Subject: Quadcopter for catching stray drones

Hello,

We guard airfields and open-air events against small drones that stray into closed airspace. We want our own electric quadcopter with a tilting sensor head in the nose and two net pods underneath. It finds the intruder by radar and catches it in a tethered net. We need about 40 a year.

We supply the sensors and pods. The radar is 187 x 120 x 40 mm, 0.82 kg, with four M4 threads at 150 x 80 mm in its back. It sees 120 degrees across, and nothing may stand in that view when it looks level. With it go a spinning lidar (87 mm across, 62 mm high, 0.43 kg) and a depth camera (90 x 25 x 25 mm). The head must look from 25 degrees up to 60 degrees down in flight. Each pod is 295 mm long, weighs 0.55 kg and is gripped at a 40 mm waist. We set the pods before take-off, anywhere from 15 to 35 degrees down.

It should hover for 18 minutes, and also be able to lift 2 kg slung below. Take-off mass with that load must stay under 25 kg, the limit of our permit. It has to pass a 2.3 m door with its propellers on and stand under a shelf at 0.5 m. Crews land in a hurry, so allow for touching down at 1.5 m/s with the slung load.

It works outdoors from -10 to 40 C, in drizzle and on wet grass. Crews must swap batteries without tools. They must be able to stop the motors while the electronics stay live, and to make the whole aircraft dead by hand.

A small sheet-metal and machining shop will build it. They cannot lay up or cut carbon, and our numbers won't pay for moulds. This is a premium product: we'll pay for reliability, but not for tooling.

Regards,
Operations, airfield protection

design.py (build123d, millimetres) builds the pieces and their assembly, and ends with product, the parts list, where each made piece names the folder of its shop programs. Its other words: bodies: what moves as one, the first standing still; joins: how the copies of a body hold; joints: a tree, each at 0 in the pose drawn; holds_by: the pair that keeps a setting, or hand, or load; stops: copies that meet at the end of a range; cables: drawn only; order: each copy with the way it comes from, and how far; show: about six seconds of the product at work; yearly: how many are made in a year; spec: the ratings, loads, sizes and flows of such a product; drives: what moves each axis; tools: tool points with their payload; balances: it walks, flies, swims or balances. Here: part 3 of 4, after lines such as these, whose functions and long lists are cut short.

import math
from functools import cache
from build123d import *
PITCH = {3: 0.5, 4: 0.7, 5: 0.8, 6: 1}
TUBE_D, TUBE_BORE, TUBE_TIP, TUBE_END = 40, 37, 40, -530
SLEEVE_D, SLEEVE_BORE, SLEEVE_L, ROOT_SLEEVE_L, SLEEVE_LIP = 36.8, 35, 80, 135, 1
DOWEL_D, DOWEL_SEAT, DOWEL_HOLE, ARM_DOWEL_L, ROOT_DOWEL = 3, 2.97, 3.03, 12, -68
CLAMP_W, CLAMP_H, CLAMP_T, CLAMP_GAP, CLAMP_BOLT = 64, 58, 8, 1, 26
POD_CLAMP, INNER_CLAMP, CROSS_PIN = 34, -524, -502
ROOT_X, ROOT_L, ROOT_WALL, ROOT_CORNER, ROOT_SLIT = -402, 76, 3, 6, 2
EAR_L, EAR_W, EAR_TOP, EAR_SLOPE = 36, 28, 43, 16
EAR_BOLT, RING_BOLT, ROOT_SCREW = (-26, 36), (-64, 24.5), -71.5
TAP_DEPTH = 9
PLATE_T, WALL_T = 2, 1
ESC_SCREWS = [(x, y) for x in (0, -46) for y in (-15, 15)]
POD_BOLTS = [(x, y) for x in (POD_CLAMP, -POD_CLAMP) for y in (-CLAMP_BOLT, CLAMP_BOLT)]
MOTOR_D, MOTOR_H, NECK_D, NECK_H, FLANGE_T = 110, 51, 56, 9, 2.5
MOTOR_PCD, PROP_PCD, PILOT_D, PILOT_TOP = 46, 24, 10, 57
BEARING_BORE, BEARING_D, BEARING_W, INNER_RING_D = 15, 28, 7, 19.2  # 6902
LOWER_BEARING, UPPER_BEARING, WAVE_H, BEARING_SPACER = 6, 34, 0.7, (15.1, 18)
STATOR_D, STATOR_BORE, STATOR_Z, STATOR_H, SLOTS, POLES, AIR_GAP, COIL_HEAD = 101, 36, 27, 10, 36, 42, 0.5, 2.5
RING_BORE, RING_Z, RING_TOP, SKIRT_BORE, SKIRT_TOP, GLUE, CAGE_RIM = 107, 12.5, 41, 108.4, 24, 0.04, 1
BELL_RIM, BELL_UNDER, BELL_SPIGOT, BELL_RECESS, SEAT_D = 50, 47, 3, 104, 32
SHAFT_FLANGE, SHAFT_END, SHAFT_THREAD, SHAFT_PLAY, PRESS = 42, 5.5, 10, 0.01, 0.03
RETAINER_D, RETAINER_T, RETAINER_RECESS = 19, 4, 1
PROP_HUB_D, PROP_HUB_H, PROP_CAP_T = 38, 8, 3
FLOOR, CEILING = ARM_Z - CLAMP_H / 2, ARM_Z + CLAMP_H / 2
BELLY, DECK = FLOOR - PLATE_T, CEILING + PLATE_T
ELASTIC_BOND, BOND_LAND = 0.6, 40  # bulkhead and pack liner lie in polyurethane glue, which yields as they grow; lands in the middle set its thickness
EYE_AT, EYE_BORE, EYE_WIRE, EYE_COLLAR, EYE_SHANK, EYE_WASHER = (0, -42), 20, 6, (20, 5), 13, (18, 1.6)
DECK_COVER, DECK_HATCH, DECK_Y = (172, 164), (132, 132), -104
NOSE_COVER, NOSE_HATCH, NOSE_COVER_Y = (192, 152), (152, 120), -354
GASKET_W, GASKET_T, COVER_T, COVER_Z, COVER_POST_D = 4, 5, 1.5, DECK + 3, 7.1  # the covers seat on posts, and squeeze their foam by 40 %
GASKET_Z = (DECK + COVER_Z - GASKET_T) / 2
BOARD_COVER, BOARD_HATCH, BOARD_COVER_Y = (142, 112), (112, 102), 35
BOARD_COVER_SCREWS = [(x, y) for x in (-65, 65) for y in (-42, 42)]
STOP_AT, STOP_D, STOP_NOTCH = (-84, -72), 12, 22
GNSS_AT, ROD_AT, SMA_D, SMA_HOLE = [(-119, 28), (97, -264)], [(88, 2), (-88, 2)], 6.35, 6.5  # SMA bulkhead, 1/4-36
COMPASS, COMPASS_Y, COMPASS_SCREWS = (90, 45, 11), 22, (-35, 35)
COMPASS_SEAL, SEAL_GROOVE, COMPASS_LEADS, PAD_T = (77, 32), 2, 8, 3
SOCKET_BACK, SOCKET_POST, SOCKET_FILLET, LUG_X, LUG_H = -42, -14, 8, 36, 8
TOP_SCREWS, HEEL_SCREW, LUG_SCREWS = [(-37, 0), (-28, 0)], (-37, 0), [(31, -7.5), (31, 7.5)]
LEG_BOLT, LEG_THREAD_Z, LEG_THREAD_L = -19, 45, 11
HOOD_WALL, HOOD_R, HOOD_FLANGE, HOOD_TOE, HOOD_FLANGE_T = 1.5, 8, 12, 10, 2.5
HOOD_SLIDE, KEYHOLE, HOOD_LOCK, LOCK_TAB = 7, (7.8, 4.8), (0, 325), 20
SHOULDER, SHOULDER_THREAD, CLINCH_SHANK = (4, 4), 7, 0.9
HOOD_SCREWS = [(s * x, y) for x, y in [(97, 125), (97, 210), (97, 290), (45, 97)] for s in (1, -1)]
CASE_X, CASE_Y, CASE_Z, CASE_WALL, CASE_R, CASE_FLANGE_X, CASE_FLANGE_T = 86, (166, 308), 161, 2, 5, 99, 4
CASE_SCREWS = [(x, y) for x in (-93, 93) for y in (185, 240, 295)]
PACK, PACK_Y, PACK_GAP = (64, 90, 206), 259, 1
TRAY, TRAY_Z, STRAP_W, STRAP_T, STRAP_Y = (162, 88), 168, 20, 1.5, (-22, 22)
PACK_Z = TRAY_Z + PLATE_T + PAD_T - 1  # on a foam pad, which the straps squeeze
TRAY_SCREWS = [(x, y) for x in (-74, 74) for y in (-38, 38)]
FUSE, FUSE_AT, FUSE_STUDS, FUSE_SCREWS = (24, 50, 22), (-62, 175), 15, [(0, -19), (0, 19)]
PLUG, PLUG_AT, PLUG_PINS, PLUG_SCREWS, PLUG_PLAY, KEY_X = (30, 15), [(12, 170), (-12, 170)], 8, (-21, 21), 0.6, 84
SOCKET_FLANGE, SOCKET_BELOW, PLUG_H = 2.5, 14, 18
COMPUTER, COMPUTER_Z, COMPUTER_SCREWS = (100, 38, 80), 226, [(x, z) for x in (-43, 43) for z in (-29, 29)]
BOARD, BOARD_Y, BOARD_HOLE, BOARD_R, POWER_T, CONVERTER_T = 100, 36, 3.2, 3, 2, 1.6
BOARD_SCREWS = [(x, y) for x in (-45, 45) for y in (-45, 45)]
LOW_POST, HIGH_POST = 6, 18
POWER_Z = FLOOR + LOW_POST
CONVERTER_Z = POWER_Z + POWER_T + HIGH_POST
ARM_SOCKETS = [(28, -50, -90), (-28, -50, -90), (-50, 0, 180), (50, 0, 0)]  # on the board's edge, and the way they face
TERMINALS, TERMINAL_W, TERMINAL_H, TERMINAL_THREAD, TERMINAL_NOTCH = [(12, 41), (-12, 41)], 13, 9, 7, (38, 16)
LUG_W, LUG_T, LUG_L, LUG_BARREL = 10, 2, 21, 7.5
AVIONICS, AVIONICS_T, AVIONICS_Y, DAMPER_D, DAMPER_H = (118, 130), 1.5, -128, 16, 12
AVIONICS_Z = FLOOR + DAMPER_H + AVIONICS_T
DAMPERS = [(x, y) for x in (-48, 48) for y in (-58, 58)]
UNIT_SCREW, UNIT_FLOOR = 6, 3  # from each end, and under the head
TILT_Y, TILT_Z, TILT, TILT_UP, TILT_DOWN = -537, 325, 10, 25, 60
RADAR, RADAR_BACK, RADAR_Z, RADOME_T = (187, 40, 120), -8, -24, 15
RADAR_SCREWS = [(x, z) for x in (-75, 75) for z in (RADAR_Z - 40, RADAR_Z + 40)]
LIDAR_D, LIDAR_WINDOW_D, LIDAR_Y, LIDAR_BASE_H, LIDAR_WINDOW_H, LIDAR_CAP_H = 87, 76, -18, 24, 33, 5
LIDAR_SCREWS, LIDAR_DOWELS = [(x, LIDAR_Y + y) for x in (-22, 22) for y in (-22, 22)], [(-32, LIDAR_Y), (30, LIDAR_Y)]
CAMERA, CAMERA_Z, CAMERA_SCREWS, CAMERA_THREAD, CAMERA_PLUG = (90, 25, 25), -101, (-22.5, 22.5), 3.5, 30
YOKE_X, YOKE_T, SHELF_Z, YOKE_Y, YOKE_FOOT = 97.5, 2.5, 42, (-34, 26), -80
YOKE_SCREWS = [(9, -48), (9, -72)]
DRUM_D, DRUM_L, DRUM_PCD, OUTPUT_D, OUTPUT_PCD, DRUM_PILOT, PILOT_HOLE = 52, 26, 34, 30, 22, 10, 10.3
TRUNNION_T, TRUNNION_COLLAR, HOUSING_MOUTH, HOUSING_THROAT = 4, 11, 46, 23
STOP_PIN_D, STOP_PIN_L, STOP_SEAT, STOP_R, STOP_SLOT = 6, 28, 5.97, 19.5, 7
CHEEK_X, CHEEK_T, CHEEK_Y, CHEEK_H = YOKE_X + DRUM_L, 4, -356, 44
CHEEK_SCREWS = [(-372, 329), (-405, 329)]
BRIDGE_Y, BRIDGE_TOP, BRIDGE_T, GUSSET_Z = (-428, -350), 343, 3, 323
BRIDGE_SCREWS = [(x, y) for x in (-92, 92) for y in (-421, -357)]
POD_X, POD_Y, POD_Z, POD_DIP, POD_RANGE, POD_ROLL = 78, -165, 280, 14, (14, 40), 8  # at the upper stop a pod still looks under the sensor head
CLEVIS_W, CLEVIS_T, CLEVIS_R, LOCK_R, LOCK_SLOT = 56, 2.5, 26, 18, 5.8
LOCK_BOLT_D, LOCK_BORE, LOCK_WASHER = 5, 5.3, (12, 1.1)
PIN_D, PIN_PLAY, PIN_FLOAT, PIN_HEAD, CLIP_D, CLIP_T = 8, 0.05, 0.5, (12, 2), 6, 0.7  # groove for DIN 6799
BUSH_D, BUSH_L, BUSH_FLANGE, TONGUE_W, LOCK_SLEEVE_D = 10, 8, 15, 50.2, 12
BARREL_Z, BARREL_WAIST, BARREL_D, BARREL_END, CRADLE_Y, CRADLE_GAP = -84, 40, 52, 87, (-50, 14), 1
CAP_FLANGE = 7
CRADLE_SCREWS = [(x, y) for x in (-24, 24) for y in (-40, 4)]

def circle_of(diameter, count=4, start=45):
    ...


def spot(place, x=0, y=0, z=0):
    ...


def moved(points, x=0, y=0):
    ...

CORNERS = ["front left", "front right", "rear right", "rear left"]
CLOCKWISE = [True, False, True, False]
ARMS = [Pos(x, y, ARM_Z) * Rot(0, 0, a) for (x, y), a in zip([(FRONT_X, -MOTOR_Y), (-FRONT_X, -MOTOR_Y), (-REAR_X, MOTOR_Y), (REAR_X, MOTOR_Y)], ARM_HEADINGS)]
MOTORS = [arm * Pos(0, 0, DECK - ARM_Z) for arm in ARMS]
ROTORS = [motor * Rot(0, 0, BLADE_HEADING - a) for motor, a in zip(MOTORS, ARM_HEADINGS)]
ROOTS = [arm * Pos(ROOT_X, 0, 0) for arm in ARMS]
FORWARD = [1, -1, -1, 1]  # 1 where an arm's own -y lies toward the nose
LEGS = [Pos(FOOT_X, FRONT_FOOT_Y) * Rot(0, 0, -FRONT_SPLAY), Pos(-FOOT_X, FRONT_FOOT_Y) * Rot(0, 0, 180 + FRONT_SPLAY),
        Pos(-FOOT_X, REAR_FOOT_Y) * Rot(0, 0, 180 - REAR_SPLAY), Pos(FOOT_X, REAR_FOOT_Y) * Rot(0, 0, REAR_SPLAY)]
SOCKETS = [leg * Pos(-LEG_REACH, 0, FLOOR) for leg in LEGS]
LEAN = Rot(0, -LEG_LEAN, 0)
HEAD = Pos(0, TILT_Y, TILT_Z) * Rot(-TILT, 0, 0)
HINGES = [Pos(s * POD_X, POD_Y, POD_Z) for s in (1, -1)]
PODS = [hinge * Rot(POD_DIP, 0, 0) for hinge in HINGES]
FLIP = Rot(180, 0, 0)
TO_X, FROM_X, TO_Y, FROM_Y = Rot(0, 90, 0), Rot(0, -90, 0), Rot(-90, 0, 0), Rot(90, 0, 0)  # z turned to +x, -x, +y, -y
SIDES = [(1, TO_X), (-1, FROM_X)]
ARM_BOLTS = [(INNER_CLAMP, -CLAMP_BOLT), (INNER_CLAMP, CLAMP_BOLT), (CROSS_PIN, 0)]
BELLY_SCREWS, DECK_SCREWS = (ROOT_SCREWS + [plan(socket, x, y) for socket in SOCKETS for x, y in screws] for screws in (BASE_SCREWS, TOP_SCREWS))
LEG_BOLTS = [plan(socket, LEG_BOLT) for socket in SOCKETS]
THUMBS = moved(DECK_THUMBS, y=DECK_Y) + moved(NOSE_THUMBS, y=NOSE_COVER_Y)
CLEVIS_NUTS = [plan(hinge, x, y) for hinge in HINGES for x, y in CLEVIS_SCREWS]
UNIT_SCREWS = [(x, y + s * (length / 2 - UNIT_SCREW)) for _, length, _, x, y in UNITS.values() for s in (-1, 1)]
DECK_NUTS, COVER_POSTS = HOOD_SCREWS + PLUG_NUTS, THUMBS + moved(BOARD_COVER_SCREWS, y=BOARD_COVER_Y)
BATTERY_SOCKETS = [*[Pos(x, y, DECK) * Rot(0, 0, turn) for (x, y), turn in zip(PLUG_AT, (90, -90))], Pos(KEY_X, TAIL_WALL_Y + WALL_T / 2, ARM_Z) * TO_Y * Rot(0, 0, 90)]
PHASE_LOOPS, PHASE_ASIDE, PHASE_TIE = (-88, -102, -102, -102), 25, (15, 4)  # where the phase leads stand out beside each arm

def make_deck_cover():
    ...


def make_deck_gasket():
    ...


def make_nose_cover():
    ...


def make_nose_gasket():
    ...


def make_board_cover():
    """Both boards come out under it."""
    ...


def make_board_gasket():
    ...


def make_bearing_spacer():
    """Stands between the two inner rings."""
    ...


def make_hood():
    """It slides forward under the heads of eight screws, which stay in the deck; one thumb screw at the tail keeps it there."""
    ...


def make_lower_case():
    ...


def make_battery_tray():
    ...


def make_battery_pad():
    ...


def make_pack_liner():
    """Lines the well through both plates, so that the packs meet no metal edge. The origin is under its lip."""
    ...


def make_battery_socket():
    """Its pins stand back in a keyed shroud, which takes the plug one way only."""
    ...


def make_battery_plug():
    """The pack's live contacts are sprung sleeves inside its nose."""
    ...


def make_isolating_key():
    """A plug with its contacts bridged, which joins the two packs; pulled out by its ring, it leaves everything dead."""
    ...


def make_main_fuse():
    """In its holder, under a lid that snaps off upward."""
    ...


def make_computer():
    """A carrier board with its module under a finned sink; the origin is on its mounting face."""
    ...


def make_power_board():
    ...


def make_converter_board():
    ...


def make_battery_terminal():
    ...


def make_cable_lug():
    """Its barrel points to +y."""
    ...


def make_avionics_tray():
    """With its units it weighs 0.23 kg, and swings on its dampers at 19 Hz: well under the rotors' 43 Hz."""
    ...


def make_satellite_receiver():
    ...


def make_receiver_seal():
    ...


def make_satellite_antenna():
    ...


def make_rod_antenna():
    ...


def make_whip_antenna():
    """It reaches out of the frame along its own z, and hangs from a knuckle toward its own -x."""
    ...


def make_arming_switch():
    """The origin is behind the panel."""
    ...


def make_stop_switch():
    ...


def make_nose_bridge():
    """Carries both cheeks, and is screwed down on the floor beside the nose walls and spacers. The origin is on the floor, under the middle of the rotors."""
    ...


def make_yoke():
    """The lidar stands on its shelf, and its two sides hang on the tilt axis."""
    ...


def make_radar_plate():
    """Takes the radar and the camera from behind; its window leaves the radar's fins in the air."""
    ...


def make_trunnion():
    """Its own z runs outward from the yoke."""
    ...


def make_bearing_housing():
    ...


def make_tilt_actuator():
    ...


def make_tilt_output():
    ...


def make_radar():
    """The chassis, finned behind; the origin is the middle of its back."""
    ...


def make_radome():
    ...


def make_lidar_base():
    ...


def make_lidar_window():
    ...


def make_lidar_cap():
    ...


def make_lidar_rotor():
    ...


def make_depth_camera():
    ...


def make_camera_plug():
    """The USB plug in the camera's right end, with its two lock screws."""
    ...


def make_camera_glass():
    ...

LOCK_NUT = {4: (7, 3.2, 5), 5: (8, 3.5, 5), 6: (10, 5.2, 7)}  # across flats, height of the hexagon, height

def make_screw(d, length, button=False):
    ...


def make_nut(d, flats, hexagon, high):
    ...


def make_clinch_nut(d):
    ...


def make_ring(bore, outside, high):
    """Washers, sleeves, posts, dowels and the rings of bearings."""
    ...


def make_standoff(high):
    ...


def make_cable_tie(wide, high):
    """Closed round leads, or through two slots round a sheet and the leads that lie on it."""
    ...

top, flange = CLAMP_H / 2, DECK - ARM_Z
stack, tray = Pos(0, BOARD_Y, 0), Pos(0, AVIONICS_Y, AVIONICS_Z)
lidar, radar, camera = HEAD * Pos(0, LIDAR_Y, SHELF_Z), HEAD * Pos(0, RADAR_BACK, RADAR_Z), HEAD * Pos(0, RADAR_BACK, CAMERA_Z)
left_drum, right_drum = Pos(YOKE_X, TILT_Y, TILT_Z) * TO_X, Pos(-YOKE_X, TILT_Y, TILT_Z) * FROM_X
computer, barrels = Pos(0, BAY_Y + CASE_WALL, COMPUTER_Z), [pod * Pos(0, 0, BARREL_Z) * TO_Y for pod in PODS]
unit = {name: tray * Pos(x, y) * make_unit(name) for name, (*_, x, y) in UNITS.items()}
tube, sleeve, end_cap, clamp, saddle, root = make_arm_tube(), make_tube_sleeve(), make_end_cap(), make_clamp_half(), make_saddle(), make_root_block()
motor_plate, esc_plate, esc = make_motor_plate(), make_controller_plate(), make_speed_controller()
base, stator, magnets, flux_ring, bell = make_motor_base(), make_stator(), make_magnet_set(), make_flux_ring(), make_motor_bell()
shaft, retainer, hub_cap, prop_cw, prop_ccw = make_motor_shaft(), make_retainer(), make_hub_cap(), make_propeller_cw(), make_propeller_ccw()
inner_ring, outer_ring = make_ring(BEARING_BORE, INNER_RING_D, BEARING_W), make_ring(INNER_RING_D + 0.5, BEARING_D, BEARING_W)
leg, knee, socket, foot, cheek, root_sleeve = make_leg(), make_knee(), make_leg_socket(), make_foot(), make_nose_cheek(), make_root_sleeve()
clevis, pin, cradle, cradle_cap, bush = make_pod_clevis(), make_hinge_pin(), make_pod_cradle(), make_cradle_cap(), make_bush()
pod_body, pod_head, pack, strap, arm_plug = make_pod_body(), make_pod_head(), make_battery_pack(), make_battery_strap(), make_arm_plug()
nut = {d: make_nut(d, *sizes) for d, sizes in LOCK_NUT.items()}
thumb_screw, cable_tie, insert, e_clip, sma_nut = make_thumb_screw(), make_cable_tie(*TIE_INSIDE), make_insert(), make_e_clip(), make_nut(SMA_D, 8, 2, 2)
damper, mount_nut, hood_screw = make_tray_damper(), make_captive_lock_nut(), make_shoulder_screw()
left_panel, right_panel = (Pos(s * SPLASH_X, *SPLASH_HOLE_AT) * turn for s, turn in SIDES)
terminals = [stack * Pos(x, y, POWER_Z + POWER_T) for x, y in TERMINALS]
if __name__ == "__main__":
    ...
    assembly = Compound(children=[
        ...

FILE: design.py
        *[Pos(x, y, z) * turn * make_screw(4, 10, True) for z, turn, screws in [(BELLY, FLIP, BELLY_SCREWS), (DECK, Rot(), DECK_SCREWS)] for x, y in screws],  # Block screw
        *[Pos(x, y, FLOOR) * make_clinch_nut(4) for x, y in CASE_SCREWS + CLEVIS_NUTS],  # Belly nut
        *[Pos(x, y, BELLY) * stack * FLIP * make_clinch_nut(3) for x, y in BOARD_SCREWS],  # Stack nut
        *[Pos(x, y, CEILING) * FLIP * make_clinch_nut(3) for x, y in DECK_NUTS],  # Hood nut
        Pos(*HOOD_LOCK, CEILING) * FLIP * make_clinch_nut(4),  # Tail nut-1
        *[Pos(x, y, CEILING) * make_ring(4, COVER_POST_D, COVER_Z - CEILING) for x, y in COVER_POSTS],  # Cover post
        Pos(0, DECK_Y, GASKET_Z) * make_deck_gasket(),  # Deck gasket-1
        Pos(0, DECK_Y, COVER_Z) * make_deck_cover(),  # Deck cover-1
        Pos(0, NOSE_COVER_Y, GASKET_Z) * make_nose_gasket(),  # Nose gasket-1
        Pos(0, NOSE_COVER_Y, COVER_Z) * make_nose_cover(),  # Nose cover-1
        *[Pos(x, y, z) * thumb_screw for z, places in [(COVER_Z + COVER_T, THUMBS), (DECK + HOOD_FLANGE_T, [HOOD_LOCK])] for x, y in places],  # Thumb screw
        Pos(0, BOARD_COVER_Y, GASKET_Z) * make_board_gasket(),  # Board gasket-1
        Pos(0, BOARD_COVER_Y, COVER_Z) * make_board_cover(),  # Board cover-1
        *[Pos(x, BOARD_COVER_Y + y, COVER_Z + COVER_T) * make_screw(4, 6, True) for x, y in BOARD_COVER_SCREWS],  # Cover screw
        *[place * LEAN * leg for place in SOCKETS],  # Leg
        *[place * knee for place in LEGS],  # Knee
        *[place * foot for place in LEGS],  # Foot
        *[place * socket for place in SOCKETS],  # Leg socket
        *[Pos(x, y, DECK) * make_screw(4, 35, True) for x, y in LEG_BOLTS],  # Leg bolt

        *[arm * tube for arm in ARMS],  # Arm tube
        *[arm * Pos(TUBE_END, 0, 0) * TO_X * root_sleeve for arm in ARMS],  # Root sleeve
        *[arm * Pos(TUBE_TIP, 0, 0) * FROM_X * sleeve for arm in ARMS],  # Tube sleeve
        *[arm * end * end_cap for arm in ARMS for end in (Pos(TUBE_END - SLEEVE_LIP, 0, 0) * TO_X, Pos(TUBE_TIP + SLEEVE_LIP, 0, 0) * FROM_X)],  # End cap
        *[place * root for place in ROOTS],  # Root block
        *[place * Pos(EAR_BOLT[0], -s * EAR_W / 2, EAR_BOLT[1]) * Rot(s * 90, 0, 0) * make_ring(6.4, 12, 1.6) for place, s in zip(ROOTS, FORWARD)],  # Ear washer
        *[place * Pos(EAR_BOLT[0], -s * (EAR_W / 2 + 1.6), EAR_BOLT[1]) * Rot(s * 90, 0, 0) * make_screw(6, 40) for place, s in zip(ROOTS, FORWARD)],  # Ear bolt
        *[place * Pos(EAR_BOLT[0], s * EAR_W / 2, EAR_BOLT[1]) * Rot(-s * 90, 0, 0) * nut[6] for place, s in zip(ROOTS, FORWARD)],  # Ear nut
        *[place * Pos(RING_BOLT[0], -s * CLAMP_W / 2, k * RING_BOLT[1]) * Rot(s * 90, 0, 0) * make_screw(4, 70) for place, s in zip(ROOTS, FORWARD) for k in (1, -1)],  # Ring bolt

        *[place * Pos(RING_BOLT[0], s * CLAMP_W / 2, k * RING_BOLT[1]) * Rot(-s * 90, 0, 0) * nut[4] for place, s in zip(ROOTS, FORWARD) for k in (1, -1)],  # Ring nut
        *[arm * Pos(x, 0, 0) * turn * clamp for arm in ARMS for turn in (Rot(), FLIP) for x in (INNER_CLAMP, -POD_CLAMP, POD_CLAMP)],  # Clamp half
        *[arm * Pos(CROSS_PIN, 0, 0) * turn * saddle for arm in ARMS for turn in (Rot(), FLIP)],  # Saddle
        *[arm * at * Pos(0, 0, top - ARM_DOWEL_L) * make_ring(0, DOWEL_D, ARM_DOWEL_L) for arm in ARMS for at in (Pos(ROOT_X + ROOT_DOWEL, 0) * TO_Y, Pos(-POD_CLAMP, 0))],  # Arm dowel
        *[arm * Pos(x, y, flange) * make_screw(4, 70) for arm in ARMS for x, y in ARM_BOLTS],  # Arm bolt
        *[arm * Pos(x, y, -flange) * FLIP * nut[4] for arm in ARMS for x, y in ARM_BOLTS],  # Arm nut
        *[arm * Pos(0, 0, top) * motor_plate for arm in ARMS],  # Motor plate
        *[arm * Pos(0, 0, -flange) * esc_plate for arm in ARMS],  # Controller plate
        *[arm * Pos(0, 0, -flange) * esc for arm in ARMS],  # Speed controller
        *[arm * Pos(x, y, -top) * make_screw(3, 6) for arm in ARMS for x, y in ESC_SCREWS],  # Controller screw
        *[arm * Pos(x, y, -flange) * FLIP * make_screw(4, 70) for arm in ARMS for x, y in POD_BOLTS],  # Mount bolt
        *[arm * Pos(x, y, flange) * mount_nut for arm in ARMS for x, y in POD_BOLTS],  # Mount nut
        *[arm * Pos(x, PHASE_ASIDE - PHASE_TIE[1] / 2) * TO_Y * make_cable_tie(*PHASE_TIE) for arm, x in zip(ARMS, PHASE_LOOPS)],  # Phase tie

        *[motor * base for motor in MOTORS],  # Motor base
        *[motor * Pos(x, y, -PLATE_T) * FLIP * make_screw(4, 10) for motor in MOTORS for x, y in circle_of(MOTOR_PCD)],  # Motor screw
        *[motor * Pos(0, 0, STATOR_Z) * stator for motor in MOTORS],  # Stator
        *[motor * Pos(0, 0, z) * outer_ring for motor in MOTORS for z in (LOWER_BEARING, UPPER_BEARING)],  # Motor bearing outer
        *[motor * Pos(0, 0, z) * inner_ring for motor in MOTORS for z in (LOWER_BEARING, UPPER_BEARING)],  # Motor bearing inner
        *[motor * Pos(0, 0, UPPER_BEARING - WAVE_H) * make_ring(23, 27.6, WAVE_H) for motor in MOTORS],  # Wave washer
        *[motor * Pos(0, 0, LOWER_BEARING + BEARING_W) * make_bearing_spacer() for motor in MOTORS],  # Bearing spacer
        *[rotor * shaft for rotor in ROTORS],  # Motor shaft
        *[rotor * bell for rotor in ROTORS],  # Motor bell
        *[rotor * flux_ring for rotor in ROTORS],  # Flux ring
        *[rotor * Pos(0, 0, STATOR_Z - CAGE_RIM) * magnets for rotor in ROTORS],  # Magnet set
        *[rotor * retainer for rotor in ROTORS],  # Retainer
        *[rotor * Pos(0, 0, LOWER_BEARING - RETAINER_T) * FLIP * make_screw(5, 10, True) for rotor in ROTORS],  # Retainer screw
        *[rotor * Pos(0, 0, MOTOR_H) * prop_cw for rotor in ROTORS[0::2]],  # Propeller CW
        *[rotor * Pos(0, 0, MOTOR_H) * prop_ccw for rotor in ROTORS[1::2]],  # Propeller CCW
        *[rotor * Pos(0, 0, MOTOR_H + PROP_HUB_H) * hub_cap for rotor in ROTORS],  # Hub cap
        *[rotor * Pos(x, y, MOTOR_H + PROP_HUB_H + PROP_CAP_T) * make_screw(3, 20) for rotor in ROTORS for x, y in circle_of(PROP_PCD)],  # Hub screw

        make_hood(),  # Hood-1
        *[Pos(x, y, CEILING + CLINCH_SHANK) * hood_screw for x, y in HOOD_SCREWS],  # Hood screw
        Pos(0, PACK_Y, DECK + ELASTIC_BOND) * make_pack_liner(),  # Pack liner-1
        make_lower_case(),  # Lower case-1
        *[Pos(x, y, BELLY - CASE_FLANGE_T) * FLIP * make_screw(4, 10) for x, y in CASE_SCREWS],  # Case screw
        Pos(0, PACK_Y, TRAY_Z) * make_battery_tray(),  # Battery tray-1
        *[Pos(x, PACK_Y + y, TRAY_Z + PLATE_T) * make_clinch_nut(3) for x, y in TRAY_SCREWS],  # Tray nut
        *[Pos(x, PACK_Y + y, CASE_Z) * FLIP * make_screw(3, 12, True) for x, y in TRAY_SCREWS],  # Tray screw
        Pos(0, PACK_Y, TRAY_Z + PLATE_T) * make_battery_pad(),  # Battery pad-1
        *[Pos(s * (PACK[0] + PACK_GAP) / 2, PACK_Y, PACK_Z) * pack for s in (1, -1)],  # Battery pack
        *[Pos(0, PACK_Y + y, TRAY_Z) * strap for y in STRAP_Y],  # Battery strap
        *[place * make_battery_socket() for place in BATTERY_SOCKETS],  # Battery socket
        *[place * make_battery_plug() for place in BATTERY_SOCKETS[:2]],  # Battery plug
        BATTERY_SOCKETS[2] * make_isolating_key(),  # Isolating key-1
        *[place * Pos(x, 0, SOCKET_FLANGE) * make_screw(3, 8) for place in BATTERY_SOCKETS for x in PLUG_SCREWS],  # Socket screw
        *[BATTERY_SOCKETS[2] * Pos(x, 0, -WALL_T) * FLIP * make_clinch_nut(3) for x in PLUG_SCREWS],  # Socket nut
        Pos(*FUSE_AT, FLOOR) * make_main_fuse(),  # Main fuse-1
        *[Pos(x, y, BELLY) * FLIP * make_screw(3, 6, True) for x, y in moved(FUSE_SCREWS, *FUSE_AT)],  # Holder screw
        computer * make_computer(),  # Sensor computer-1
        *[computer * Pos(x, -CASE_WALL, z) * FROM_Y * make_screw(3, 8, True) for x, z in COMPUTER_SCREWS],  # Computer screw

        *[stack * Pos(x, y, FLOOR) * make_standoff(LOW_POST) for x, y in BOARD_SCREWS],  # Low standoff
        stack * Pos(0, 0, POWER_Z) * make_power_board(),  # Power board-1
        *[stack * Pos(x, y, POWER_Z + POWER_T) * Rot(0, 0, a) * arm_plug for x, y, a in ARM_SOCKETS],  # Arm plug
        *[place * make_battery_terminal() for place in terminals],  # Battery terminal
        *[place * Pos(0, 0, TERMINAL_H) * make_cable_lug() for place in terminals],  # Cable lug
        *[place * Pos(0, 0, TERMINAL_H + LUG_T) * make_screw(5, 8, True) for place in terminals],  # Terminal screw
        *[stack * Pos(x, y, POWER_Z + POWER_T) * make_standoff(HIGH_POST) for x, y in BOARD_SCREWS],  # High standoff
        stack * Pos(0, 0, CONVERTER_Z) * make_converter_board(),  # Converter board-1
        *[stack * Pos(x, y, CONVERTER_Z + CONVERTER_T) * make_screw(3, 6) for x, y in BOARD_SCREWS],  # Board screw
        *[Pos(x, AVIONICS_Y + y, FLOOR) * damper for x, y in DAMPERS],  # Tray damper
        *[Pos(x, AVIONICS_Y + y, z) * turn * make_screw(3, 5, True) for z, turn in [(BELLY, FLIP), (AVIONICS_Z, Rot())] for x, y in DAMPERS],  # Damper screw
        tray * Pos(0, 0, -AVIONICS_T) * make_avionics_tray(),  # Avionics tray-1
        unit["Flight controller"],  # Flight controller-1
        unit["Data radio"],  # Data radio-1
        unit["Control receiver"],  # Control receiver-1
        unit["Ethernet switch"],  # Ethernet switch-1
        unit["Lidar interface"],  # Lidar interface-1
        *[tray * Pos(x, y, UNIT_FLOOR) * make_screw(3, 6) for x, y in UNIT_SCREWS],  # Unit screw
        *[tray * Pos(x, y, -AVIONICS_T) * FLIP * make_clinch_nut(3) for x, y in UNIT_SCREWS],  # Unit nut
        Pos(0, NOSE_COVER_Y + COMPASS_Y, COVER_Z + COVER_T) * make_satellite_receiver(),  # Satellite receiver-1
        Pos(0, NOSE_COVER_Y + COMPASS_Y, COVER_Z + COVER_T + (SEAL_GROOVE - PAD_T) / 2) * make_receiver_seal(),  # Receiver seal-1
        *[Pos(x, NOSE_COVER_Y + COMPASS_Y, COVER_Z) * FLIP * make_screw(3, 6) for x in COMPASS_SCREWS],  # Receiver screw
        *[Pos(x, y, DECK) * make_satellite_antenna() for x, y in GNSS_AT],  # Satellite antenna
        *[Pos(x, y, BELLY) * FLIP * make_rod_antenna() for x, y in ROD_AT],  # Rod antenna
        right_panel * Pos(0, 0, WALL_T) * make_whip_antenna(),  # Whip antenna-1
        *[place * sma_nut for place in [*[Pos(x, y, CEILING - 2) for x, y in GNSS_AT], *[Pos(x, y, FLOOR) for x, y in ROD_AT], right_panel * FLIP]],  # Antenna nut
        left_panel * make_arming_switch(),  # Arming switch-1
        left_panel * Pos(0, 0, WALL_T) * make_nut(SMA_D, 8, 1.6, 1.6),  # Arming nut-1
        Pos(*STOP_AT, CEILING) * make_stop_switch(),  # Stop switch-1
        Pos(*STOP_AT, DECK) * make_nut(STOP_D, 15, 3, 3),  # Switch nut-1

        Pos(0, 0, FLOOR) * make_nose_bridge(),  # Nose bridge-1
        *[Pos(x, y, BELLY) * FLIP * make_screw(4, 8, True) for x, y in BRIDGE_SCREWS],  # Bridge screw
        *[Pos(x, y, FLOOR + BRIDGE_T) * make_clinch_nut(4) for x, y in BRIDGE_SCREWS],  # Nose nut
        *[Pos(-s * (CHEEK_X - BRIDGE_T), y, z) * turn * make_clinch_nut(4) for s, turn in SIDES for y, z in CHEEK_SCREWS],  # Bridge nut
        *[Plane((x, TILT_Y, TILT_Z), (0, 1, 0), (1, 0, 0)).location * cheek for x in (CHEEK_X, -CHEEK_X - CHEEK_T)],  # Nose cheek
        *[Pos(s * (CHEEK_X + CHEEK_T), y, z) * turn * make_screw(4, 10) for s, turn in SIDES for y, z in CHEEK_SCREWS],  # Cheek screw
        left_drum * make_bearing_housing(),  # Bearing housing-1
        left_drum * Pos(0, 0, TRUNNION_COLLAR) * outer_ring,  # Tilt bearing outer-1
        left_drum * Pos(0, 0, TRUNNION_COLLAR) * inner_ring,  # Tilt bearing inner-1
        left_drum * Pos(0, -STOP_R, DRUM_L - STOP_PIN_L) * make_ring(0, STOP_PIN_D, STOP_PIN_L),  # Stop pin-1
        right_drum * make_tilt_actuator(),  # Tilt actuator-1
        *[drum * Pos(x, y, DRUM_L + CHEEK_T) * make_screw(3, 10) for drum in (left_drum, right_drum) for x, y in circle_of(DRUM_PCD)],  # Drum screw
        HEAD * Pos(YOKE_X, 0, 0) * TO_X * make_trunnion(),  # Trunnion-1
        HEAD * Pos(-YOKE_X, 0, 0) * FROM_X * make_tilt_output(),  # Tilt output-1
        HEAD * make_yoke(),  # Yoke-1
        *[HEAD * Pos(-s * (YOKE_X - YOKE_T), y, z) * turn * make_screw(3, 6, True) for s, turn in SIDES for y, z in circle_of(OUTPUT_PCD)],  # Pivot screw
        HEAD * make_radar_plate(),  # Radar plate-1
        *[HEAD * Pos(-s * (YOKE_X - YOKE_T - PLATE_T), y, z) * turn * make_clinch_nut(3) for s, turn in SIDES for y, z in YOKE_SCREWS],  # Yoke nut
        *[HEAD * Pos(s * YOKE_X, y, z) * turn * make_screw(3, 8) for s, turn in SIDES for y, z in YOKE_SCREWS],  # Yoke screw
        radar * make_radar(),  # Radar-1
        radar * make_radome(),  # Radome-1
        *[HEAD * Pos(x, RADAR_BACK + PLATE_T, z) * TO_Y * make_screw(4, 8, True) for x, z in RADAR_SCREWS],  # Radar screw
        camera * make_depth_camera(),  # Depth camera-1
        camera * make_camera_glass(),  # Camera window-1
        camera * make_camera_plug(),  # Camera plug-1
        *[camera * Pos(x, PLATE_T, 0) * TO_Y * make_screw(3, 5) for x in CAMERA_SCREWS],  # Camera screw
        lidar * make_lidar_base(),  # Lidar base-1
        lidar * make_lidar_window(),  # Lidar window-1
        lidar * make_lidar_cap(),  # Lidar cap-1
        lidar * make_lidar_rotor(),  # Lidar rotor-1
        *[HEAD * Pos(x, y, SHELF_Z - YOKE_T) * make_ring(0, DOWEL_D, 6) for x, y in LIDAR_DOWELS],  # Lidar dowel
        *[HEAD * Pos(x, y, SHELF_Z - YOKE_T) * FLIP * make_screw(3, 6, True) for x, y in LIDAR_SCREWS],  # Lidar screw

        *[hinge * clevis for hinge in HINGES],  # Pod clevis
        *[Pos(x, y, BELLY - CLEVIS_T) * FLIP * make_screw(4, 8, True) for x, y in CLEVIS_NUTS],  # Clevis screw
        *[hinge * turn * Pos(0, 0, CLEVIS_W / 2) * pin for hinge, (_, turn) in zip(HINGES, SIDES)],  # Hinge pin
        *[hinge * turn * Pos(0, 0, -CLEVIS_W / 2 - PIN_FLOAT - CLIP_T) * Rot(0, 0, -s * 90 - 90) * e_clip for hinge, (s, turn) in zip(HINGES, SIDES)],  # Hinge clip
        *[pod * cradle for pod in PODS],  # Pod cradle
        *[pod * turn * Pos(0, 0, TONGUE_W / 2) * bush for pod in PODS for _, turn in SIDES],  # Hinge bush
        *[pod * Pos(CLEVIS_T - CLEVIS_W / 2, 0, -LOCK_R) * TO_X * make_ring(LOCK_BORE, LOCK_SLEEVE_D, CLEVIS_W - 2 * CLEVIS_T) for pod in PODS],  # Lock sleeve
        *[pod * Pos(s * CLEVIS_W / 2, 0, -LOCK_R) * turn * make_ring(LOCK_BORE, *LOCK_WASHER) for pod in PODS for s, turn in SIDES],  # Lock washer
        *[pod * Pos(s * (CLEVIS_W / 2 + LOCK_WASHER[1]), 0, -LOCK_R) * turn * make_screw(LOCK_BOLT_D, 65) for pod, (s, turn) in zip(PODS, SIDES)],  # Lock bolt
        *[pod * Pos(s * (CLEVIS_W / 2 + LOCK_WASHER[1]), 0, -LOCK_R) * turn * nut[LOCK_BOLT_D] for pod, (s, turn) in zip(PODS, SIDES[::-1])],  # Lock nut
        *[pod * Pos(x, y, BARREL_Z + CRADLE_GAP / 2) * FLIP * insert for pod in PODS for x, y in CRADLE_SCREWS],  # Cradle insert
        *[pod * Pos(0, 0, BARREL_Z) * cradle_cap for pod in PODS],  # Cradle cap
        *[pod * Pos(x, y, BARREL_Z - CAP_FLANGE) * FLIP * make_screw(3, 14) for pod in PODS for x, y in CRADLE_SCREWS],  # Cradle screw
        *[barrel * pod_body for barrel in barrels],  # Pod body
        *[barrel * Rot(0, 0, -s * POD_ROLL) * pod_head for barrel, s in zip(barrels, (1, -1))],  # Pod head
    ])


# ---------------------------------------------------------------- the product
BLACK, BRIGHT, NYLON, STEEL = "black anodised", "aluminium", "#2a282c plastic", "stainless steel"
AL_6061, AL_7075, AL_5052 = "aluminium 6061-T6", "aluminium 7075-T6", "aluminium 5052-H32"


def made(name, material, finish, *threads):
    return {name: {"folder": name.lower().replace(" ", "_"), "material": material, "finish": finish, **({"threads": list(threads)} if threads else {})}}


def bought(name, what, finish, material, grams, *threads, **more):
    return {name: {"bought": what, "finish": finish, "material": material, "grams": grams, **({"threads": list(threads)} if threads else {}), **more}}


def standard(what, *names, finish=STEEL):
    return {name: {"bought": what, "finish": finish} for name in names}


def locked(what, *names):
    return standard(f"{what} with thread lock", *names)


def patched(what, *names, **more):
    """Screws that are often undone, or that touch plastics which thread lock would crack."""
    return standard(f"{what} with nylon patch", *names, **more)


def thread(d, start, way, length, male=False, pitch=None):
    return {"male": male, "d": d, "pitch": pitch or PITCH[d], "from": list(start), "to": [a + b * length for a, b in zip(start, way)]}


def copies(name, last, first=1):
    return [f"{name}-{k}" for k in range(first, last + 1)]


def share(name, k, count=1):
    """The copies of a piece that belong to arm, leg or pod k."""
    return copies(name, (k + 1) * count, k * count + 1)


def one(name, k):
    return f"{name}-{k + 1}"


def way(place, x=0, y=0, z=0):
    return list(spot(place, x, y, z) - place.position)


def put(what, source=None, travel=30):
    step = {"put": [what] if isinstance(what, str) else list(what)}
    return {**step, "from": list(source), "travel": travel} if source else step


def group(name, *steps):
    return {"group": name, "steps": list(steps)}


ABOVE, BELOW, LEFT, RIGHT, AFT, AHEAD = (0, 0, 1), (0, 0, -1), (1, 0, 0), (-1, 0, 0), (0, 1, 0), (0, -1, 0)
FOUR, TWO = range(4), range(2)
HEAD_UP, HEAD_DOWN, HEAD_AHEAD, HEAD_AFT = way(HEAD, z=1), way(HEAD, z=-1), way(HEAD, y=-1), way(HEAD, y=1)
MOTOR_UNIT = "frameless brushless motor, wound stator 101 x 10 with 36 slots and outer rotor with 42 magnets, 100 rpm/V, 44 V 2000 W, sensorless"
TILT_UNIT = "tilt actuator 52 x 26, brushless motor with 10:1 planetary gearbox, absolute encoder and CAN driver, 24 V 0.8 N m"
RADAR_UNIT = "airborne scanning radar 187 x 120 x 40, 24 GHz, 24 V 50 W, Gigabit Ethernet"
LIDAR_UNIT = "spinning lidar 87 x 62 with its own motor and encoder, 24 V 18 W"
CAMERA_UNIT = "stereo depth camera 90 x 25 x 25 with its screw-locked lead, USB-C 5 V 2 W"
POD_UNIT = "net pod, closed module with its cord, 24 V 6 W, CAN"
RECEIVER_UNIT = "satellite receiver for two antennas, with compass and base seal, 5 V 1 W"
PLUG_UNIT = "anti-spark battery connector QS9, 160 A, 300 A peak, panel socket and keyed plug"

pieces = {
    **made("Bottom plate", AL_6061, BLACK), **made("Top plate", AL_6061, BLACK),
    **made("Waist wall", AL_6061, BLACK), **made("Nose wall", AL_6061, BLACK), **made("Rear wall", AL_6061, BLACK),
    **made("Tail wall", AL_6061, BLACK), **made("Front wall", AL_6061, BLACK),
    **made("Spacer", AL_6061, BRIGHT, thread(3, (0, 0, 0), ABOVE, TAP_DEPTH), thread(3, (0, 0, CLAMP_H), BELOW, TAP_DEPTH)),
    **made("Deck cover", AL_6061, "#6c7484 anodised"), **made("Nose cover", AL_6061, "#6c7484 anodised"), **made("Board cover", AL_6061, BLACK),
    **made("Deck gasket", "foam", "black foam"), **made("Nose gasket", "foam", "black foam"), **made("Battery pad", "foam", "black foam"),
    **made("Board gasket", "foam", "black foam"), **made("Lead pad", "foam", "black foam"),
    **made("Left splash wall", AL_5052, BLACK), **made("Right splash wall", AL_5052, BLACK), **made("Bulkhead", "PA12", NYLON), **made("Pack liner", "PA12", NYLON),
    **made("Knee", AL_6061, BLACK),
    **made("Leg socket", AL_6061, BLACK, thread(4, (*HEEL_SCREW, 0), ABOVE, TAP_DEPTH), *[thread(4, (x, y, 0), ABOVE, LUG_H) for x, y in LUG_SCREWS],
           *[thread(4, (x, y, CLAMP_H), BELOW, TAP_DEPTH) for x, y in TOP_SCREWS], thread(4, (LEG_BOLT, 0, LEG_THREAD_Z), BELOW, LEG_THREAD_L)),
    **made("Root sleeve", AL_6061, BRIGHT), **made("Bearing spacer", AL_6061, BRIGHT),
    **made("Tube sleeve", AL_6061, BRIGHT), **made("End cap", "PA12", NYLON), **made("Saddle", "PA12", NYLON), **made("Clamp half", AL_6061, BLACK),
    **made("Root block", AL_6061, BLACK, *[thread(4, (ROOT_SCREW, y, s * CLAMP_H / 2), (0, 0, -s), TAP_DEPTH) for y in (-CLAMP_BOLT, CLAMP_BOLT) for s in (1, -1)]),
    **made("Motor plate", AL_7075, BLACK), **made("Controller plate", AL_6061, BLACK),
    **made("Motor base", AL_6061, BLACK, *[thread(4, (x, y, 0), ABOVE, NECK_H + FLANGE_T) for x, y in circle_of(MOTOR_PCD)]),
    **made("Motor shaft", "stainless steel 303", STEEL, thread(5, (0, 0, SHAFT_END), ABOVE, SHAFT_THREAD),
           *[thread(3, (x, y, BELL_UNDER), BELOW, BELL_UNDER - SHAFT_FLANGE) for x, y in circle_of(PROP_PCD)]),
    **made("Motor bell", AL_6061, BLACK), **made("Flux ring", "mild steel S235", "black paint"), **made("Retainer", AL_6061, BLACK), **made("Hub cap", AL_6061, BLACK),
    **made("Hood", "PA12", NYLON), **made("Lower case", "PA12", NYLON), **made("Battery tray", AL_6061, BLACK),
    **made("Power board", "FR4", "green plastic"), **made("Converter board", "FR4", "green plastic"), **made("Avionics tray", AL_6061, BLACK),
    **made("Nose bridge", AL_5052, BLACK), **made("Nose cheek", AL_6061, BLACK), **made("Yoke", AL_5052, BLACK), **made("Radar plate", AL_5052, BLACK),
    **made("Bearing housing", AL_6061, BLACK, *[thread(3, (x, y, DRUM_L), BELOW, 7) for x, y in circle_of(DRUM_PCD)]),
    **made("Trunnion", AL_6061, BLACK, *[thread(3, (x, y, 0), ABOVE, TRUNNION_T) for x, y in circle_of(OUTPUT_PCD)]),
    **made("Pod clevis", AL_5052, BLACK), **made("Hinge pin", "stainless steel 303", STEEL), **made("Pod cradle", "PA12", NYLON), **made("Cradle cap", "PA12", NYLON),

    **bought("Arm tube", "carbon fibre tube 40 x 37, roll-wrapped and ground to h9, cut to 570 and cross-drilled", "black plastic", "carbon fibre", 160),
    **bought("Leg", "tapered carbon fibre tube 20 to 16, wall 2, woven, cut to 406, ends ground and one drilled", "black plastic", "carbon fibre", 64),
    **bought("Propeller CW", "carbon propeller 30 x 10.5 inch, two blades, clockwise", "black plastic", "carbon fibre", 100),
    **bought("Propeller CCW", "carbon propeller 30 x 10.5 inch, two blades, anticlockwise", "black plastic", "carbon fibre", 100),
    **bought("Stator", MOTOR_UNIT, "copper", "electrical steel", 360), **bought("Magnet set", MOTOR_UNIT, "nickel", "neodymium", 62),
    **bought("Speed controller", "motor speed controller 12S 80 A, potted, opto-isolated input with signal timeout", BLACK, "aluminium", 110,
             *[thread(3, (x, y, 0), BELOW, 6) for x, y in ESC_SCREWS]),
    **bought("Wave washer", "wave spring washer 23 x 27.6 for bearing preload, 1.5 free height", STEEL, "stainless spring steel 301", 1),
    **bought("Foot", "ribbed rubber tube-end plug for tube 18 x 1.5", "black rubber", "rubber EPDM", 4),
    **bought("Battery pack", "semi-solid lithium polymer battery 6S 22.2 V 27 Ah, 135 A, 190 A peak, with balance lead, protection monitor, thermistor and webbing loop", "dark grey plastic", "plastic", 2490),
    **bought("Battery strap", "hook-and-loop webbing strap 20 x 850", "black fabric", "fabric", 16),
    **bought("Main fuse", "fuse holder with lid and bolt-down fuse 125 A 58 V", "black plastic", "PA6-GF30", 35, *[thread(3, (x, y, 0), ABOVE, 6) for x, y in FUSE_SCREWS]),
    **bought("Battery socket", PLUG_UNIT, "black plastic", "PA6-GF30", 22), **bought("Battery plug", PLUG_UNIT, "black plastic", "PA6-GF30", 20),
    **bought("Isolating key", "anti-spark loop plug QS9, 160 A, 300 A peak, with pull ring", "red plastic", "PA6-GF30", 26),
    **bought("Battery terminal", "press-fit power element M5, 13 x 13, 25 pins, 240 A", "nickel", "brass C360", 13, thread(5, (0, 0, TERMINAL_H), BELOW, TERMINAL_THREAD)),
    **bought("Cable lug", "tubular cable lug 10 mm2, M5", "nickel", "copper", 4),
    **bought("Arm plug", "XT60PW board socket with its keyed plug, 60 A", "yellow plastic", "PA6", 8),
    **bought("Sensor computer", "sensor computer with heat sink and fan, 12 V 25 W", BLACK, "aluminium", 280,
             *[thread(3, (x, 0, z), AFT, 7) for x, z in COMPUTER_SCREWS]),
    **{name: entry for name, what, grams in [
        ("Flight controller", "flight controller with three inertial sensors and two barometers, two supplies 5 V 3 W", 75),
        ("Data radio", "data radio 868 MHz with two antenna sockets, 5 V 4 W", 25), ("Control receiver", "remote control receiver 2.4 GHz, 5 V 0.5 W", 12),
        ("Ethernet switch", "five-port Gigabit Ethernet switch 12 V 3 W", 25), ("Lidar interface", "lidar interface board in a case, 24 V 0.5 W", 25)]
       for entry in bought(name, what, "dark grey plastic", "ABS", grams).values()},
    **bought("Satellite receiver", RECEIVER_UNIT, "black plastic", "ASA", 45, *[thread(3, (x, 0, 0), ABOVE, 6) for x in COMPASS_SCREWS]),
    **bought("Receiver seal", RECEIVER_UNIT, "black foam", "foam", 0.3),
    **bought("Satellite antenna", "helical satellite antenna 23 x 60 on an SMA bulkhead", "black plastic", "ASA", 20, thread(SMA_D, (0, 0, 0), BELOW, 9, True, 0.7)),
    **bought("Rod antenna", "rod antenna 868 MHz, 220 long, on an SMA bulkhead", "black plastic", "ASA", 20, thread(SMA_D, (0, 0, 0), BELOW, 9, True, 0.7)),
    **bought("Whip antenna", "swivel whip antenna 2.4 GHz, 170 long, on an SMA bulkhead", "black plastic", "ASA", 15, thread(SMA_D, (0, 0, 0), BELOW, 9, True, 0.7)),
    **bought("Antenna nut", "serrated SMA bulkhead nut 1/4-36", "nickel", "stainless steel 303", 0.5, thread(SMA_D, (0, 0, 0), ABOVE, 2, pitch=0.7)),
    **bought("Stop switch", "latching push-pull stop switch M12, two opening contacts, 60 V 2 A, IP67", STEEL, "stainless steel 303", 18, thread(STOP_D, (0, 0, 0), ABOVE, 18, True, 0.75)),
    **bought("Switch nut", "serrated panel nut M12 x 0.75", STEEL, "stainless steel 303", 2, thread(STOP_D, (0, 0, 0), ABOVE, 3, pitch=0.75)),
    **bought("Arming switch", "toggle switch with locking lever, bush 1/4-40, 30 V 4 A, IP67", STEEL, "stainless steel 303", 6, thread(SMA_D, (0, 0, 0), ABOVE, 9, True, 0.635)),
    **bought("Arming nut", "serrated panel nut 1/4-40", "nickel", "stainless steel 303", 0.4, thread(SMA_D, (0, 0, 0), ABOVE, 1.6, pitch=0.635)),
    **bought("Load eye", "collar eye bolt M6 x 13, eye 20", "blackened steel", "steel C45", 32, thread(6, (0, 0, 0), BELOW, EYE_SHANK, True)),
    **bought("Eye washer", "large washer ISO 7093 M6, 18 x 1.6", STEEL, "stainless steel 304", 2.8),
    **bought("Hood screw", "socket shoulder screw M3, shoulder 4 x 4, with thread lock", STEEL, "stainless steel 303", 1.8, thread(3, (0, 0, 0), BELOW, SHOULDER_THREAD, True)),
    **bought("Mount nut", "self-clinching nylon-insert lock nut M4, hardened", STEEL, "stainless steel 420", 1.1, thread(4, (0, 0, -CLINCH_SHANK), ABOVE, CLINCH_SHANK + LOCK_NUT[4][2])),
    **bought("Tilt actuator", TILT_UNIT, BLACK, "aluminium", 140, *[thread(3, (x, y, DRUM_L), BELOW, 7) for x, y in circle_of(DRUM_PCD)]),
    **bought("Tilt output", TILT_UNIT, BLACK, "aluminium", 20, *[thread(3, (x, y, 0), ABOVE, 5) for x, y in circle_of(OUTPUT_PCD)]),
    **bought("Radar", RADAR_UNIT, BRIGHT, "aluminium", 717, *[thread(4, (x, 0, z - RADAR_Z), AHEAD, 8) for x, z in RADAR_SCREWS]),
    **bought("Radome", RADAR_UNIT, "#c4c6d4 plastic", "ASA", 100),
    **bought("Lidar base", LIDAR_UNIT, BRIGHT, "aluminium", 220, *[thread(3, (x, y - LIDAR_Y, 0), ABOVE, 6) for x, y in LIDAR_SCREWS]),
    **bought("Lidar window", LIDAR_UNIT, "black plastic", "PC", 20), **bought("Lidar cap", LIDAR_UNIT, BRIGHT, "aluminium", 30),
    **bought("Lidar rotor", LIDAR_UNIT, "dark grey plastic", "aluminium", 160),
    **bought("Depth camera", CAMERA_UNIT, BRIGHT, "aluminium", 66, *[thread(3, (x, 0, 0), AHEAD, CAMERA_THREAD) for x in CAMERA_SCREWS]),
    **bought("Camera window", CAMERA_UNIT, "black plastic", "PC", 6), **bought("Camera plug", CAMERA_UNIT, "black plastic", "PVC", 8),
    **bought("Pod body", POD_UNIT, BRIGHT, "aluminium", 330), **bought("Pod head", POD_UNIT, "#322f36 plastic", "ASA", 220),
    **bought("Hinge bush", "flanged polymer plain bearing 8 x 10 x 8", "dark grey plastic", "acetal (POM)", 0.5),
    **bought("Lock sleeve", "spacer sleeve 12 x 5.3 x 51", BRIGHT, "aluminium", 12.5),
    **bought("Lock washer", "serrated contact washer M5, 12 x 1.1", STEEL, "stainless spring steel 301", 0.8),
    **bought("Lock nut", "nylon-insert lock nut DIN 985 M5", STEEL, "stainless steel 304", 1.2, thread(LOCK_BOLT_D, (0, 0, 0), ABOVE, 5)),
    **bought("Stop pin", "hardened dowel pin ISO 8734 6 m6 x 28", STEEL, "stainless steel 420", 6),
    **bought("Thumb screw", "knurled thumb screw M4 x 8 with nylon patch", BLACK, "aluminium", 3, thread(4, (0, 0, 0), BELOW, 8, True)),

    **bought("Tray damper", "hollow silicone ball mount 16 x 12, 0.8 N/mm, M3 inside at both ends", "black rubber", "silicone", 2,
             thread(3, (0, 0, 0), ABOVE, 3.5), thread(3, (0, 0, DAMPER_H), BELOW, 3.5)),
    **{name: entry for name, high in [("Low standoff", LOW_POST), ("High standoff", HIGH_POST)]
       for entry in bought(name, f"hexagon standoff M3 x {high}, male and female, with thread lock", BRIGHT, "aluminium", 1, thread(3, (0, 0, 0), BELOW, 6, True), thread(3, (0, 0, high), BELOW, 5)).values()},
    **bought("Nose grommet", "slot grommet 80 x 28", "black rubber", "rubber EPDM", 4), **bought("Cable tie", "cable tie 3.6 x 100, weatherproof", "black plastic", "PA6", 0.3),
    **bought("Side grommet", "slot grommet 35 x 23", "black rubber", "rubber EPDM", 1.5), **bought("Phase tie", "cable tie 3.6 x 100, weatherproof", "black plastic", "PA6", 0.3),
    **bought("Belly grommet", "slit strain-relief grommet for a 10 hole, gripping 6", "black rubber", "rubber EPDM", 0.5),

    **standard("BEARING 6902", "Motor bearing outer", "Motor bearing inner", "Tilt bearing outer", "Tilt bearing inner"),
    **patched("ISO4762 M3x6", "Unit screw", "Receiver screw"), **patched("ISO7380 M5x8", "Terminal screw"), **patched("ISO7380 M4x6", "Cover screw", finish="blackened steel"),
    **locked("ISO4762 M3x5", "Camera screw"), **locked("ISO4762 M3x6", "Controller screw", "Board screw"),
    **locked("ISO4762 M3x8", "Socket screw", "Yoke screw"), **locked("ISO4762 M3x10", "Drum screw"),
    **locked("ISO4762 M3x14", "Cradle screw"), **locked("ISO4762 M3x20", "Hub screw"), **locked("ISO4762 M4x10", "Motor screw", "Case screw", "Cheek screw"),
    **locked("ISO7380 M3x5", "Damper screw"), **locked("ISO7380 M3x6", "Pivot screw", "Lidar screw", "Holder screw"), **locked("ISO7380 M3x8", "Spacer screw", "Computer screw"),
    **locked("ISO7380 M3x12", "Tray screw"), **locked("ISO7380 M4x8", "Radar screw", "Clevis screw", "Bridge screw"),
    **locked("ISO7380 M4x10", "Block screw"), **locked("ISO7380 M5x10", "Retainer screw"),
    **patched("ISO7380 M4x35", "Leg bolt"), **standard("ISO4762 M4x70", "Ring bolt", "Arm bolt", "Mount bolt"),
    **standard("ISO4762 M5x65", "Lock bolt"), **standard("ISO4762 M6x40", "Ear bolt"),
    **standard("ISO10511 M4", "Ring nut", "Arm nut"), **standard("ISO7040 M6", "Ear nut", "Eye nut"),
    **standard("CLINCH M3", "Stack nut", "Hood nut", "Tray nut", "Yoke nut", "Unit nut", "Socket nut"),
    **standard("CLINCH M4", "Belly nut", "Bridge nut", "Nose nut", "Tail nut"), **standard("STANDOFF M4x5", "Cover post"),
    **standard("ISO7089 M6", "Ear washer"), **standard("ISO2338 3x6", "Lidar dowel"), **standard("ISO2338 3x12", "Arm dowel"), **standard("DIN6799 6", "Hinge clip"),
    **standard("INSERT M3x6", "Cradle insert", finish="brass"),
}


def propeller(k):
    return one("Propeller CW" if CLOCKWISE[k] else "Propeller CCW", k // 2)


ROTOR_JOINTS = [f"rotor {corner}" for corner in CORNERS]
POD_JOINTS = ["left pod tilt", "right pod tilt"]
POD_BODIES = ["left pod", "right pod"]
bodies = {
    "frame": ["Bottom plate-1"],
    **{ROTOR_JOINTS[k]: [one(name, k) for name in ("Motor shaft", "Motor bell", "Flux ring", "Magnet set", "Bearing spacer", "Retainer", "Retainer screw", "Hub cap")]
       + [propeller(k)] + share("Motor bearing inner", k, 2) + share("Hub screw", k, 4) for k in FOUR},
    "head": [one(name, 0) for name in ("Yoke", "Trunnion", "Tilt output", "Tilt bearing inner", "Radar plate", "Radar", "Radome", "Depth camera", "Camera window",
                                       "Camera plug", "Lidar base", "Lidar window", "Lidar cap")]
            + copies("Pivot screw", 8) + copies("Yoke nut", 4) + copies("Yoke screw", 4) + copies("Radar screw", 4) + copies("Camera screw", 2)
            + copies("Lidar dowel", 2) + copies("Lidar screw", 4),
    "lidar rotor": ["Lidar rotor-1"],
    **{POD_BODIES[k]: [one(name, k) for name in ("Pod cradle", "Lock sleeve", "Lock bolt", "Lock nut", "Cradle cap", "Pod body", "Pod head")]
       + share("Hinge bush", k, 2) + share("Lock washer", k, 2) + share("Cradle insert", k, 4) + share("Cradle screw", k, 4) for k in TWO},
}


def joined(names, to, how):
    return [[name, to, how] for name in names]


WALLS = copies("Waist wall", 2) + copies("Nose wall", 2) + copies("Rear wall", 2) + ["Tail wall-1", "Front wall-1"]
SPLASH_WALLS = ["Left splash wall-1", "Right splash wall-1"]
DECK_INSERTS = copies("Hood nut", len(DECK_NUTS)) + copies("Cover post", len(COVER_POSTS)) + ["Tail nut-1"]
joins = [
    *joined(copies("Belly nut", 14) + copies("Stack nut", 4), "Bottom plate-1", "press"), *joined(DECK_INSERTS, "Top plate-1", "press"),
    *joined(copies("Tray nut", 4), "Battery tray-1", "press"), *joined(copies("Bridge nut", 4) + copies("Nose nut", 4), "Nose bridge-1", "press"),
    *joined(copies("Unit nut", 10), "Avionics tray-1", "press"), *joined(copies("Socket nut", 2), "Tail wall-1", "press"),
    *joined(copies("Battery terminal", 2), "Power board-1", "press"),
    *joined(copies("Yoke nut", 4), "Radar plate-1", "press"), *joined(copies("Lidar dowel", 2), "Yoke-1", "press"),
    # The walls are the frame's shear webs, and carry nose and tail: epoxy holds their primed tabs and edges. What lies inside comes out by the hatches.
    *[join for plate in ("Bottom plate-1", "Top plate-1") for join in joined(WALLS + SPLASH_WALLS, plate, "glue")],
    ["Deck gasket-1", "Deck cover-1", "glue"], ["Nose gasket-1", "Nose cover-1", "glue"], ["Battery pad-1", "Battery tray-1", "glue"],
    ["Board gasket-1", "Board cover-1", "glue"], ["Pack liner-1", "Top plate-1", "glue"], *joined(["Bulkhead-1"] + copies("Lead pad", 2), "Bottom plate-1", "glue"),
    *joined(["Tilt bearing outer-1", "Stop pin-1"], "Bearing housing-1", "press"),
    *joined(copies("Cable tie", 2), "Bottom plate-1", "tie"), *joined(copies("Cable tie", 4, 3), "Nose bridge-1", "tie"),
    *joined(copies("Arm plug", 4), "Power board-1", "solder"),
    *[join for k in FOUR for join in [
        *[[piece, one(sleeve, k), "glue"] for sleeve, cap in zip(("Root sleeve", "Tube sleeve"), share("End cap", k, 2)) for piece in (one("Arm tube", k), cap)],
        *joined([one("Root block", k)] + share("Clamp half", k, 6), one("Arm tube", k), "clamp"),
        *[[dowel, seat, "press"] for dowel, seat in zip(share("Arm dowel", k, 2), (one("Root block", k), share("Clamp half", k, 6)[1]))],
        *joined(share("Mount nut", k, 4), one("Motor plate", k), "press"), [one("Knee", k), one("Leg", k), "glue"], [one("Foot", k), one("Knee", k), "press"],
        [one("Stator", k), one("Motor base", k), "glue"], [share("Motor bearing outer", k, 2)[0], one("Motor base", k), "press"],
        [one("Motor bell", k), one("Motor shaft", k), "press"],
        *joined([one("Motor bell", k), one("Magnet set", k)], one("Flux ring", k), "glue")]],
    *[join for k in TWO for join in [
        # The inserts are knurled and melted in
        *joined(share("Hinge bush", k, 2) + share("Cradle insert", k, 4) + [one("Lock sleeve", k)], one("Pod cradle", k), "press"),
        # The plug is held by its sprung contacts, and the straps close by hook and loop
        [one("Battery plug", k), one("Battery socket", k), "press"], *joined(copies("Battery pack", 2), one("Battery strap", k), "tie")]],
    ["Isolating key-1", "Battery socket-3", "press"],
]


def leg_steps(k):
    down = way(SOCKETS[k] * LEAN, z=-1)
    return [group(f"leg {k + 1}", put(one("Leg", k)), put(one("Knee", k), down, 25), put(one("Foot", k), BELOW, 20)),
            put(f"@leg {k + 1}", down, 80), put(one("Leg bolt", k), ABOVE, 40)]


def arm_steps(k):
    arm, side, inner, outer, caps = ARMS[k], FORWARD[k], one("Root sleeve", k), one("Tube sleeve", k), share("End cap", k, 2)
    return [group(f"arm {k + 1}", put(one("Arm tube", k)), put(inner, way(arm, -1), 90), put(outer, way(arm, 1), 90), put(caps[0], way(arm, -1), 15), put(caps[1], way(arm, 1), 15),
                  put(one("Root block", k), way(arm, -1), 140), put(share("Arm dowel", k, 2)[0], way(arm, y=1), 20), put(one("Ear washer", k), way(arm, y=-side), 25),
                  put(share("Ring bolt", k, 2) + [one("Ear bolt", k)], way(arm, y=-side), 75), put(share("Ring nut", k, 2) + [one("Ear nut", k)], way(arm, y=side), 30)),
            put([share("Clamp half", k, 6)[3], share("Saddle", k, 2)[1]], ABOVE, 70), put(f"@arm {k + 1}", ABOVE, 80),
            put([share("Clamp half", k, 6)[0], share("Saddle", k, 2)[0]], ABOVE, 40)]


def drive_steps(k):
    outer, inner, clamps = share("Motor bearing outer", k, 2), share("Motor bearing inner", k, 2), share("Clamp half", k, 6)
    return [group(f"bell {k + 1}", put(one("Motor bell", k)), put(one("Motor shaft", k), BELOW, 25), put(one("Flux ring", k), BELOW, 45), put(one("Magnet set", k), BELOW, 40)),
            group(f"motor plate {k + 1}", put(one("Motor plate", k)), put(share("Mount nut", k, 4), ABOVE, 10)),
            group(f"motor {k + 1}", put(one("Motor base", k)), put([outer[0], inner[0]], BELOW, 20), put([one("Bearing spacer", k), one("Wave washer", k)], ABOVE, 35),
                  put([outer[1], inner[1]], ABOVE, 15), put(one("Stator", k), ABOVE, 35), put(f"@bell {k + 1}", ABOVE, 45), put(one("Retainer", k), BELOW, 12),
                  put(one("Retainer screw", k), BELOW, 20), put(f"@motor plate {k + 1}", BELOW, 10), put(share("Motor screw", k, 4), BELOW, 15)),
            group(f"pinned clamp {k + 1}", put(clamps[1]), put(share("Arm dowel", k, 2)[1], ABOVE, 15)),
            group(f"controller {k + 1}", put(one("Speed controller", k)), put(one("Controller plate", k), ABOVE, 10), put(share("Controller screw", k, 4), ABOVE, 12)),
            put(f"@pinned clamp {k + 1}", ABOVE), put(clamps[2], ABOVE), put(clamps[4:], BELOW), put(f"@motor {k + 1}", ABOVE), put(f"@controller {k + 1}", BELOW),
            put(share("Mount bolt", k, 4), BELOW, 75)]


def pod_steps(k):
    down, (out, back), bushes, washers = way(PODS[k], z=-1), [(LEFT, RIGHT), (RIGHT, LEFT)][k], share("Hinge bush", k, 2), share("Lock washer", k, 2)
    return [put(one("Pod clevis", k), BELOW), put(share("Clevis screw", k, 4), BELOW, 50),
            group(f"cradle {k + 1}", put(one("Pod cradle", k)), put(share("Cradle insert", k, 4), down, 12), put(bushes[0], LEFT, 15), put(bushes[1], RIGHT, 15),
                  put(one("Lock sleeve", k), LEFT, 60)),
            put(f"@cradle {k + 1}", BELOW, 45), put(one("Hinge pin", k), out, 65), put(one("Hinge clip", k), AFT, 15), put(washers[0], LEFT, 10), put(washers[1], RIGHT, 10),
            put(one("Lock bolt", k), out, 70), put(one("Lock nut", k), back, 12), put([one("Pod body", k), one("Pod head", k)], down, 40),
            put(one("Cradle cap", k), down), put(share("Cradle screw", k, 4), down, 25)]


order = [
    put("Bottom plate-1"), put(copies("Belly nut", 14), ABOVE, 10), put(copies("Stack nut", 4), BELOW, 10),
    put(copies("Belly grommet", 2) + copies("Lead pad", 2), ABOVE, 10), put("Load eye-1", BELOW, 20), put("Eye washer-1", ABOVE, 15), put("Eye nut-1", ABOVE, 15),
    put(copies("Spacer", 12) + copies("Leg socket", 4) + copies("Tray damper", 4) + ["Main fuse-1"], ABOVE),
    put(copies("Spacer screw", 12) + copies("Block screw", 20, 9) + copies("Damper screw", 4) + copies("Holder screw", 2), BELOW, 15),
    put(copies("Rod antenna", 2), BELOW, 15), put(copies("Antenna nut", 4, 3), ABOVE, 15), put(copies("Low standoff", 4), ABOVE, 12),
    group("power board", put("Power board-1"), put(copies("Arm plug", 4) + copies("Battery terminal", 2), ABOVE, 10)), put("@power board", ABOVE, 60),
    put(copies("High standoff", 4), ABOVE, 12), put("Converter board-1", ABOVE, 40), put(copies("Board screw", 4), ABOVE, 12),
    group("avionics", put("Avionics tray-1"), put(copies("Unit nut", 10), BELOW, 10)), put("@avionics", ABOVE, 60), put(copies("Damper screw", 8, 5), ABOVE),
    group("bridge", put("Nose bridge-1"), put(copies("Nose nut", 4), ABOVE, 10), put(copies("Bridge nut", 2), LEFT, 10), put(copies("Bridge nut", 4, 3), RIGHT, 10)),
    put("@bridge", ABOVE, 60), put(copies("Bridge screw", 4), BELOW, 12),
    *[step for k in FOUR for step in arm_steps(k)], put(copies("Block screw", 8), BELOW, 15),
    group("front wall", put("Front wall-1"), put("Nose grommet-1", AHEAD, 10)), put("@front wall", ABOVE, 65),
    group("tail wall", put("Tail wall-1"), put(copies("Socket nut", 2), AHEAD, 10), put("Battery socket-3", AFT, 20), put(copies("Socket screw", 6, 5), AFT, 15)),
    put("@tail wall", ABOVE, 65), put(WALLS[:-2], ABOVE, 65), put("Bulkhead-1", ABOVE, 65),
    group("left splash wall", put("Left splash wall-1"), put("Side grommet-1", LEFT, 10), put("Arming switch-1", RIGHT), put("Arming nut-1", LEFT)),
    put("@left splash wall", ABOVE, 65),
    group("right splash wall", put("Right splash wall-1"), put("Side grommet-2", RIGHT, 10), put("Whip antenna-1", RIGHT), put("Antenna nut-5", LEFT, 12)),
    put("@right splash wall", ABOVE, 150),
    group("deck", put("Top plate-1"), put(DECK_INSERTS, BELOW, 10), put(copies("Satellite antenna", 2), ABOVE, 15),
          put(copies("Antenna nut", 2), BELOW, 12), put("Stop switch-1", BELOW, 45), put("Switch nut-1", ABOVE, 45)),
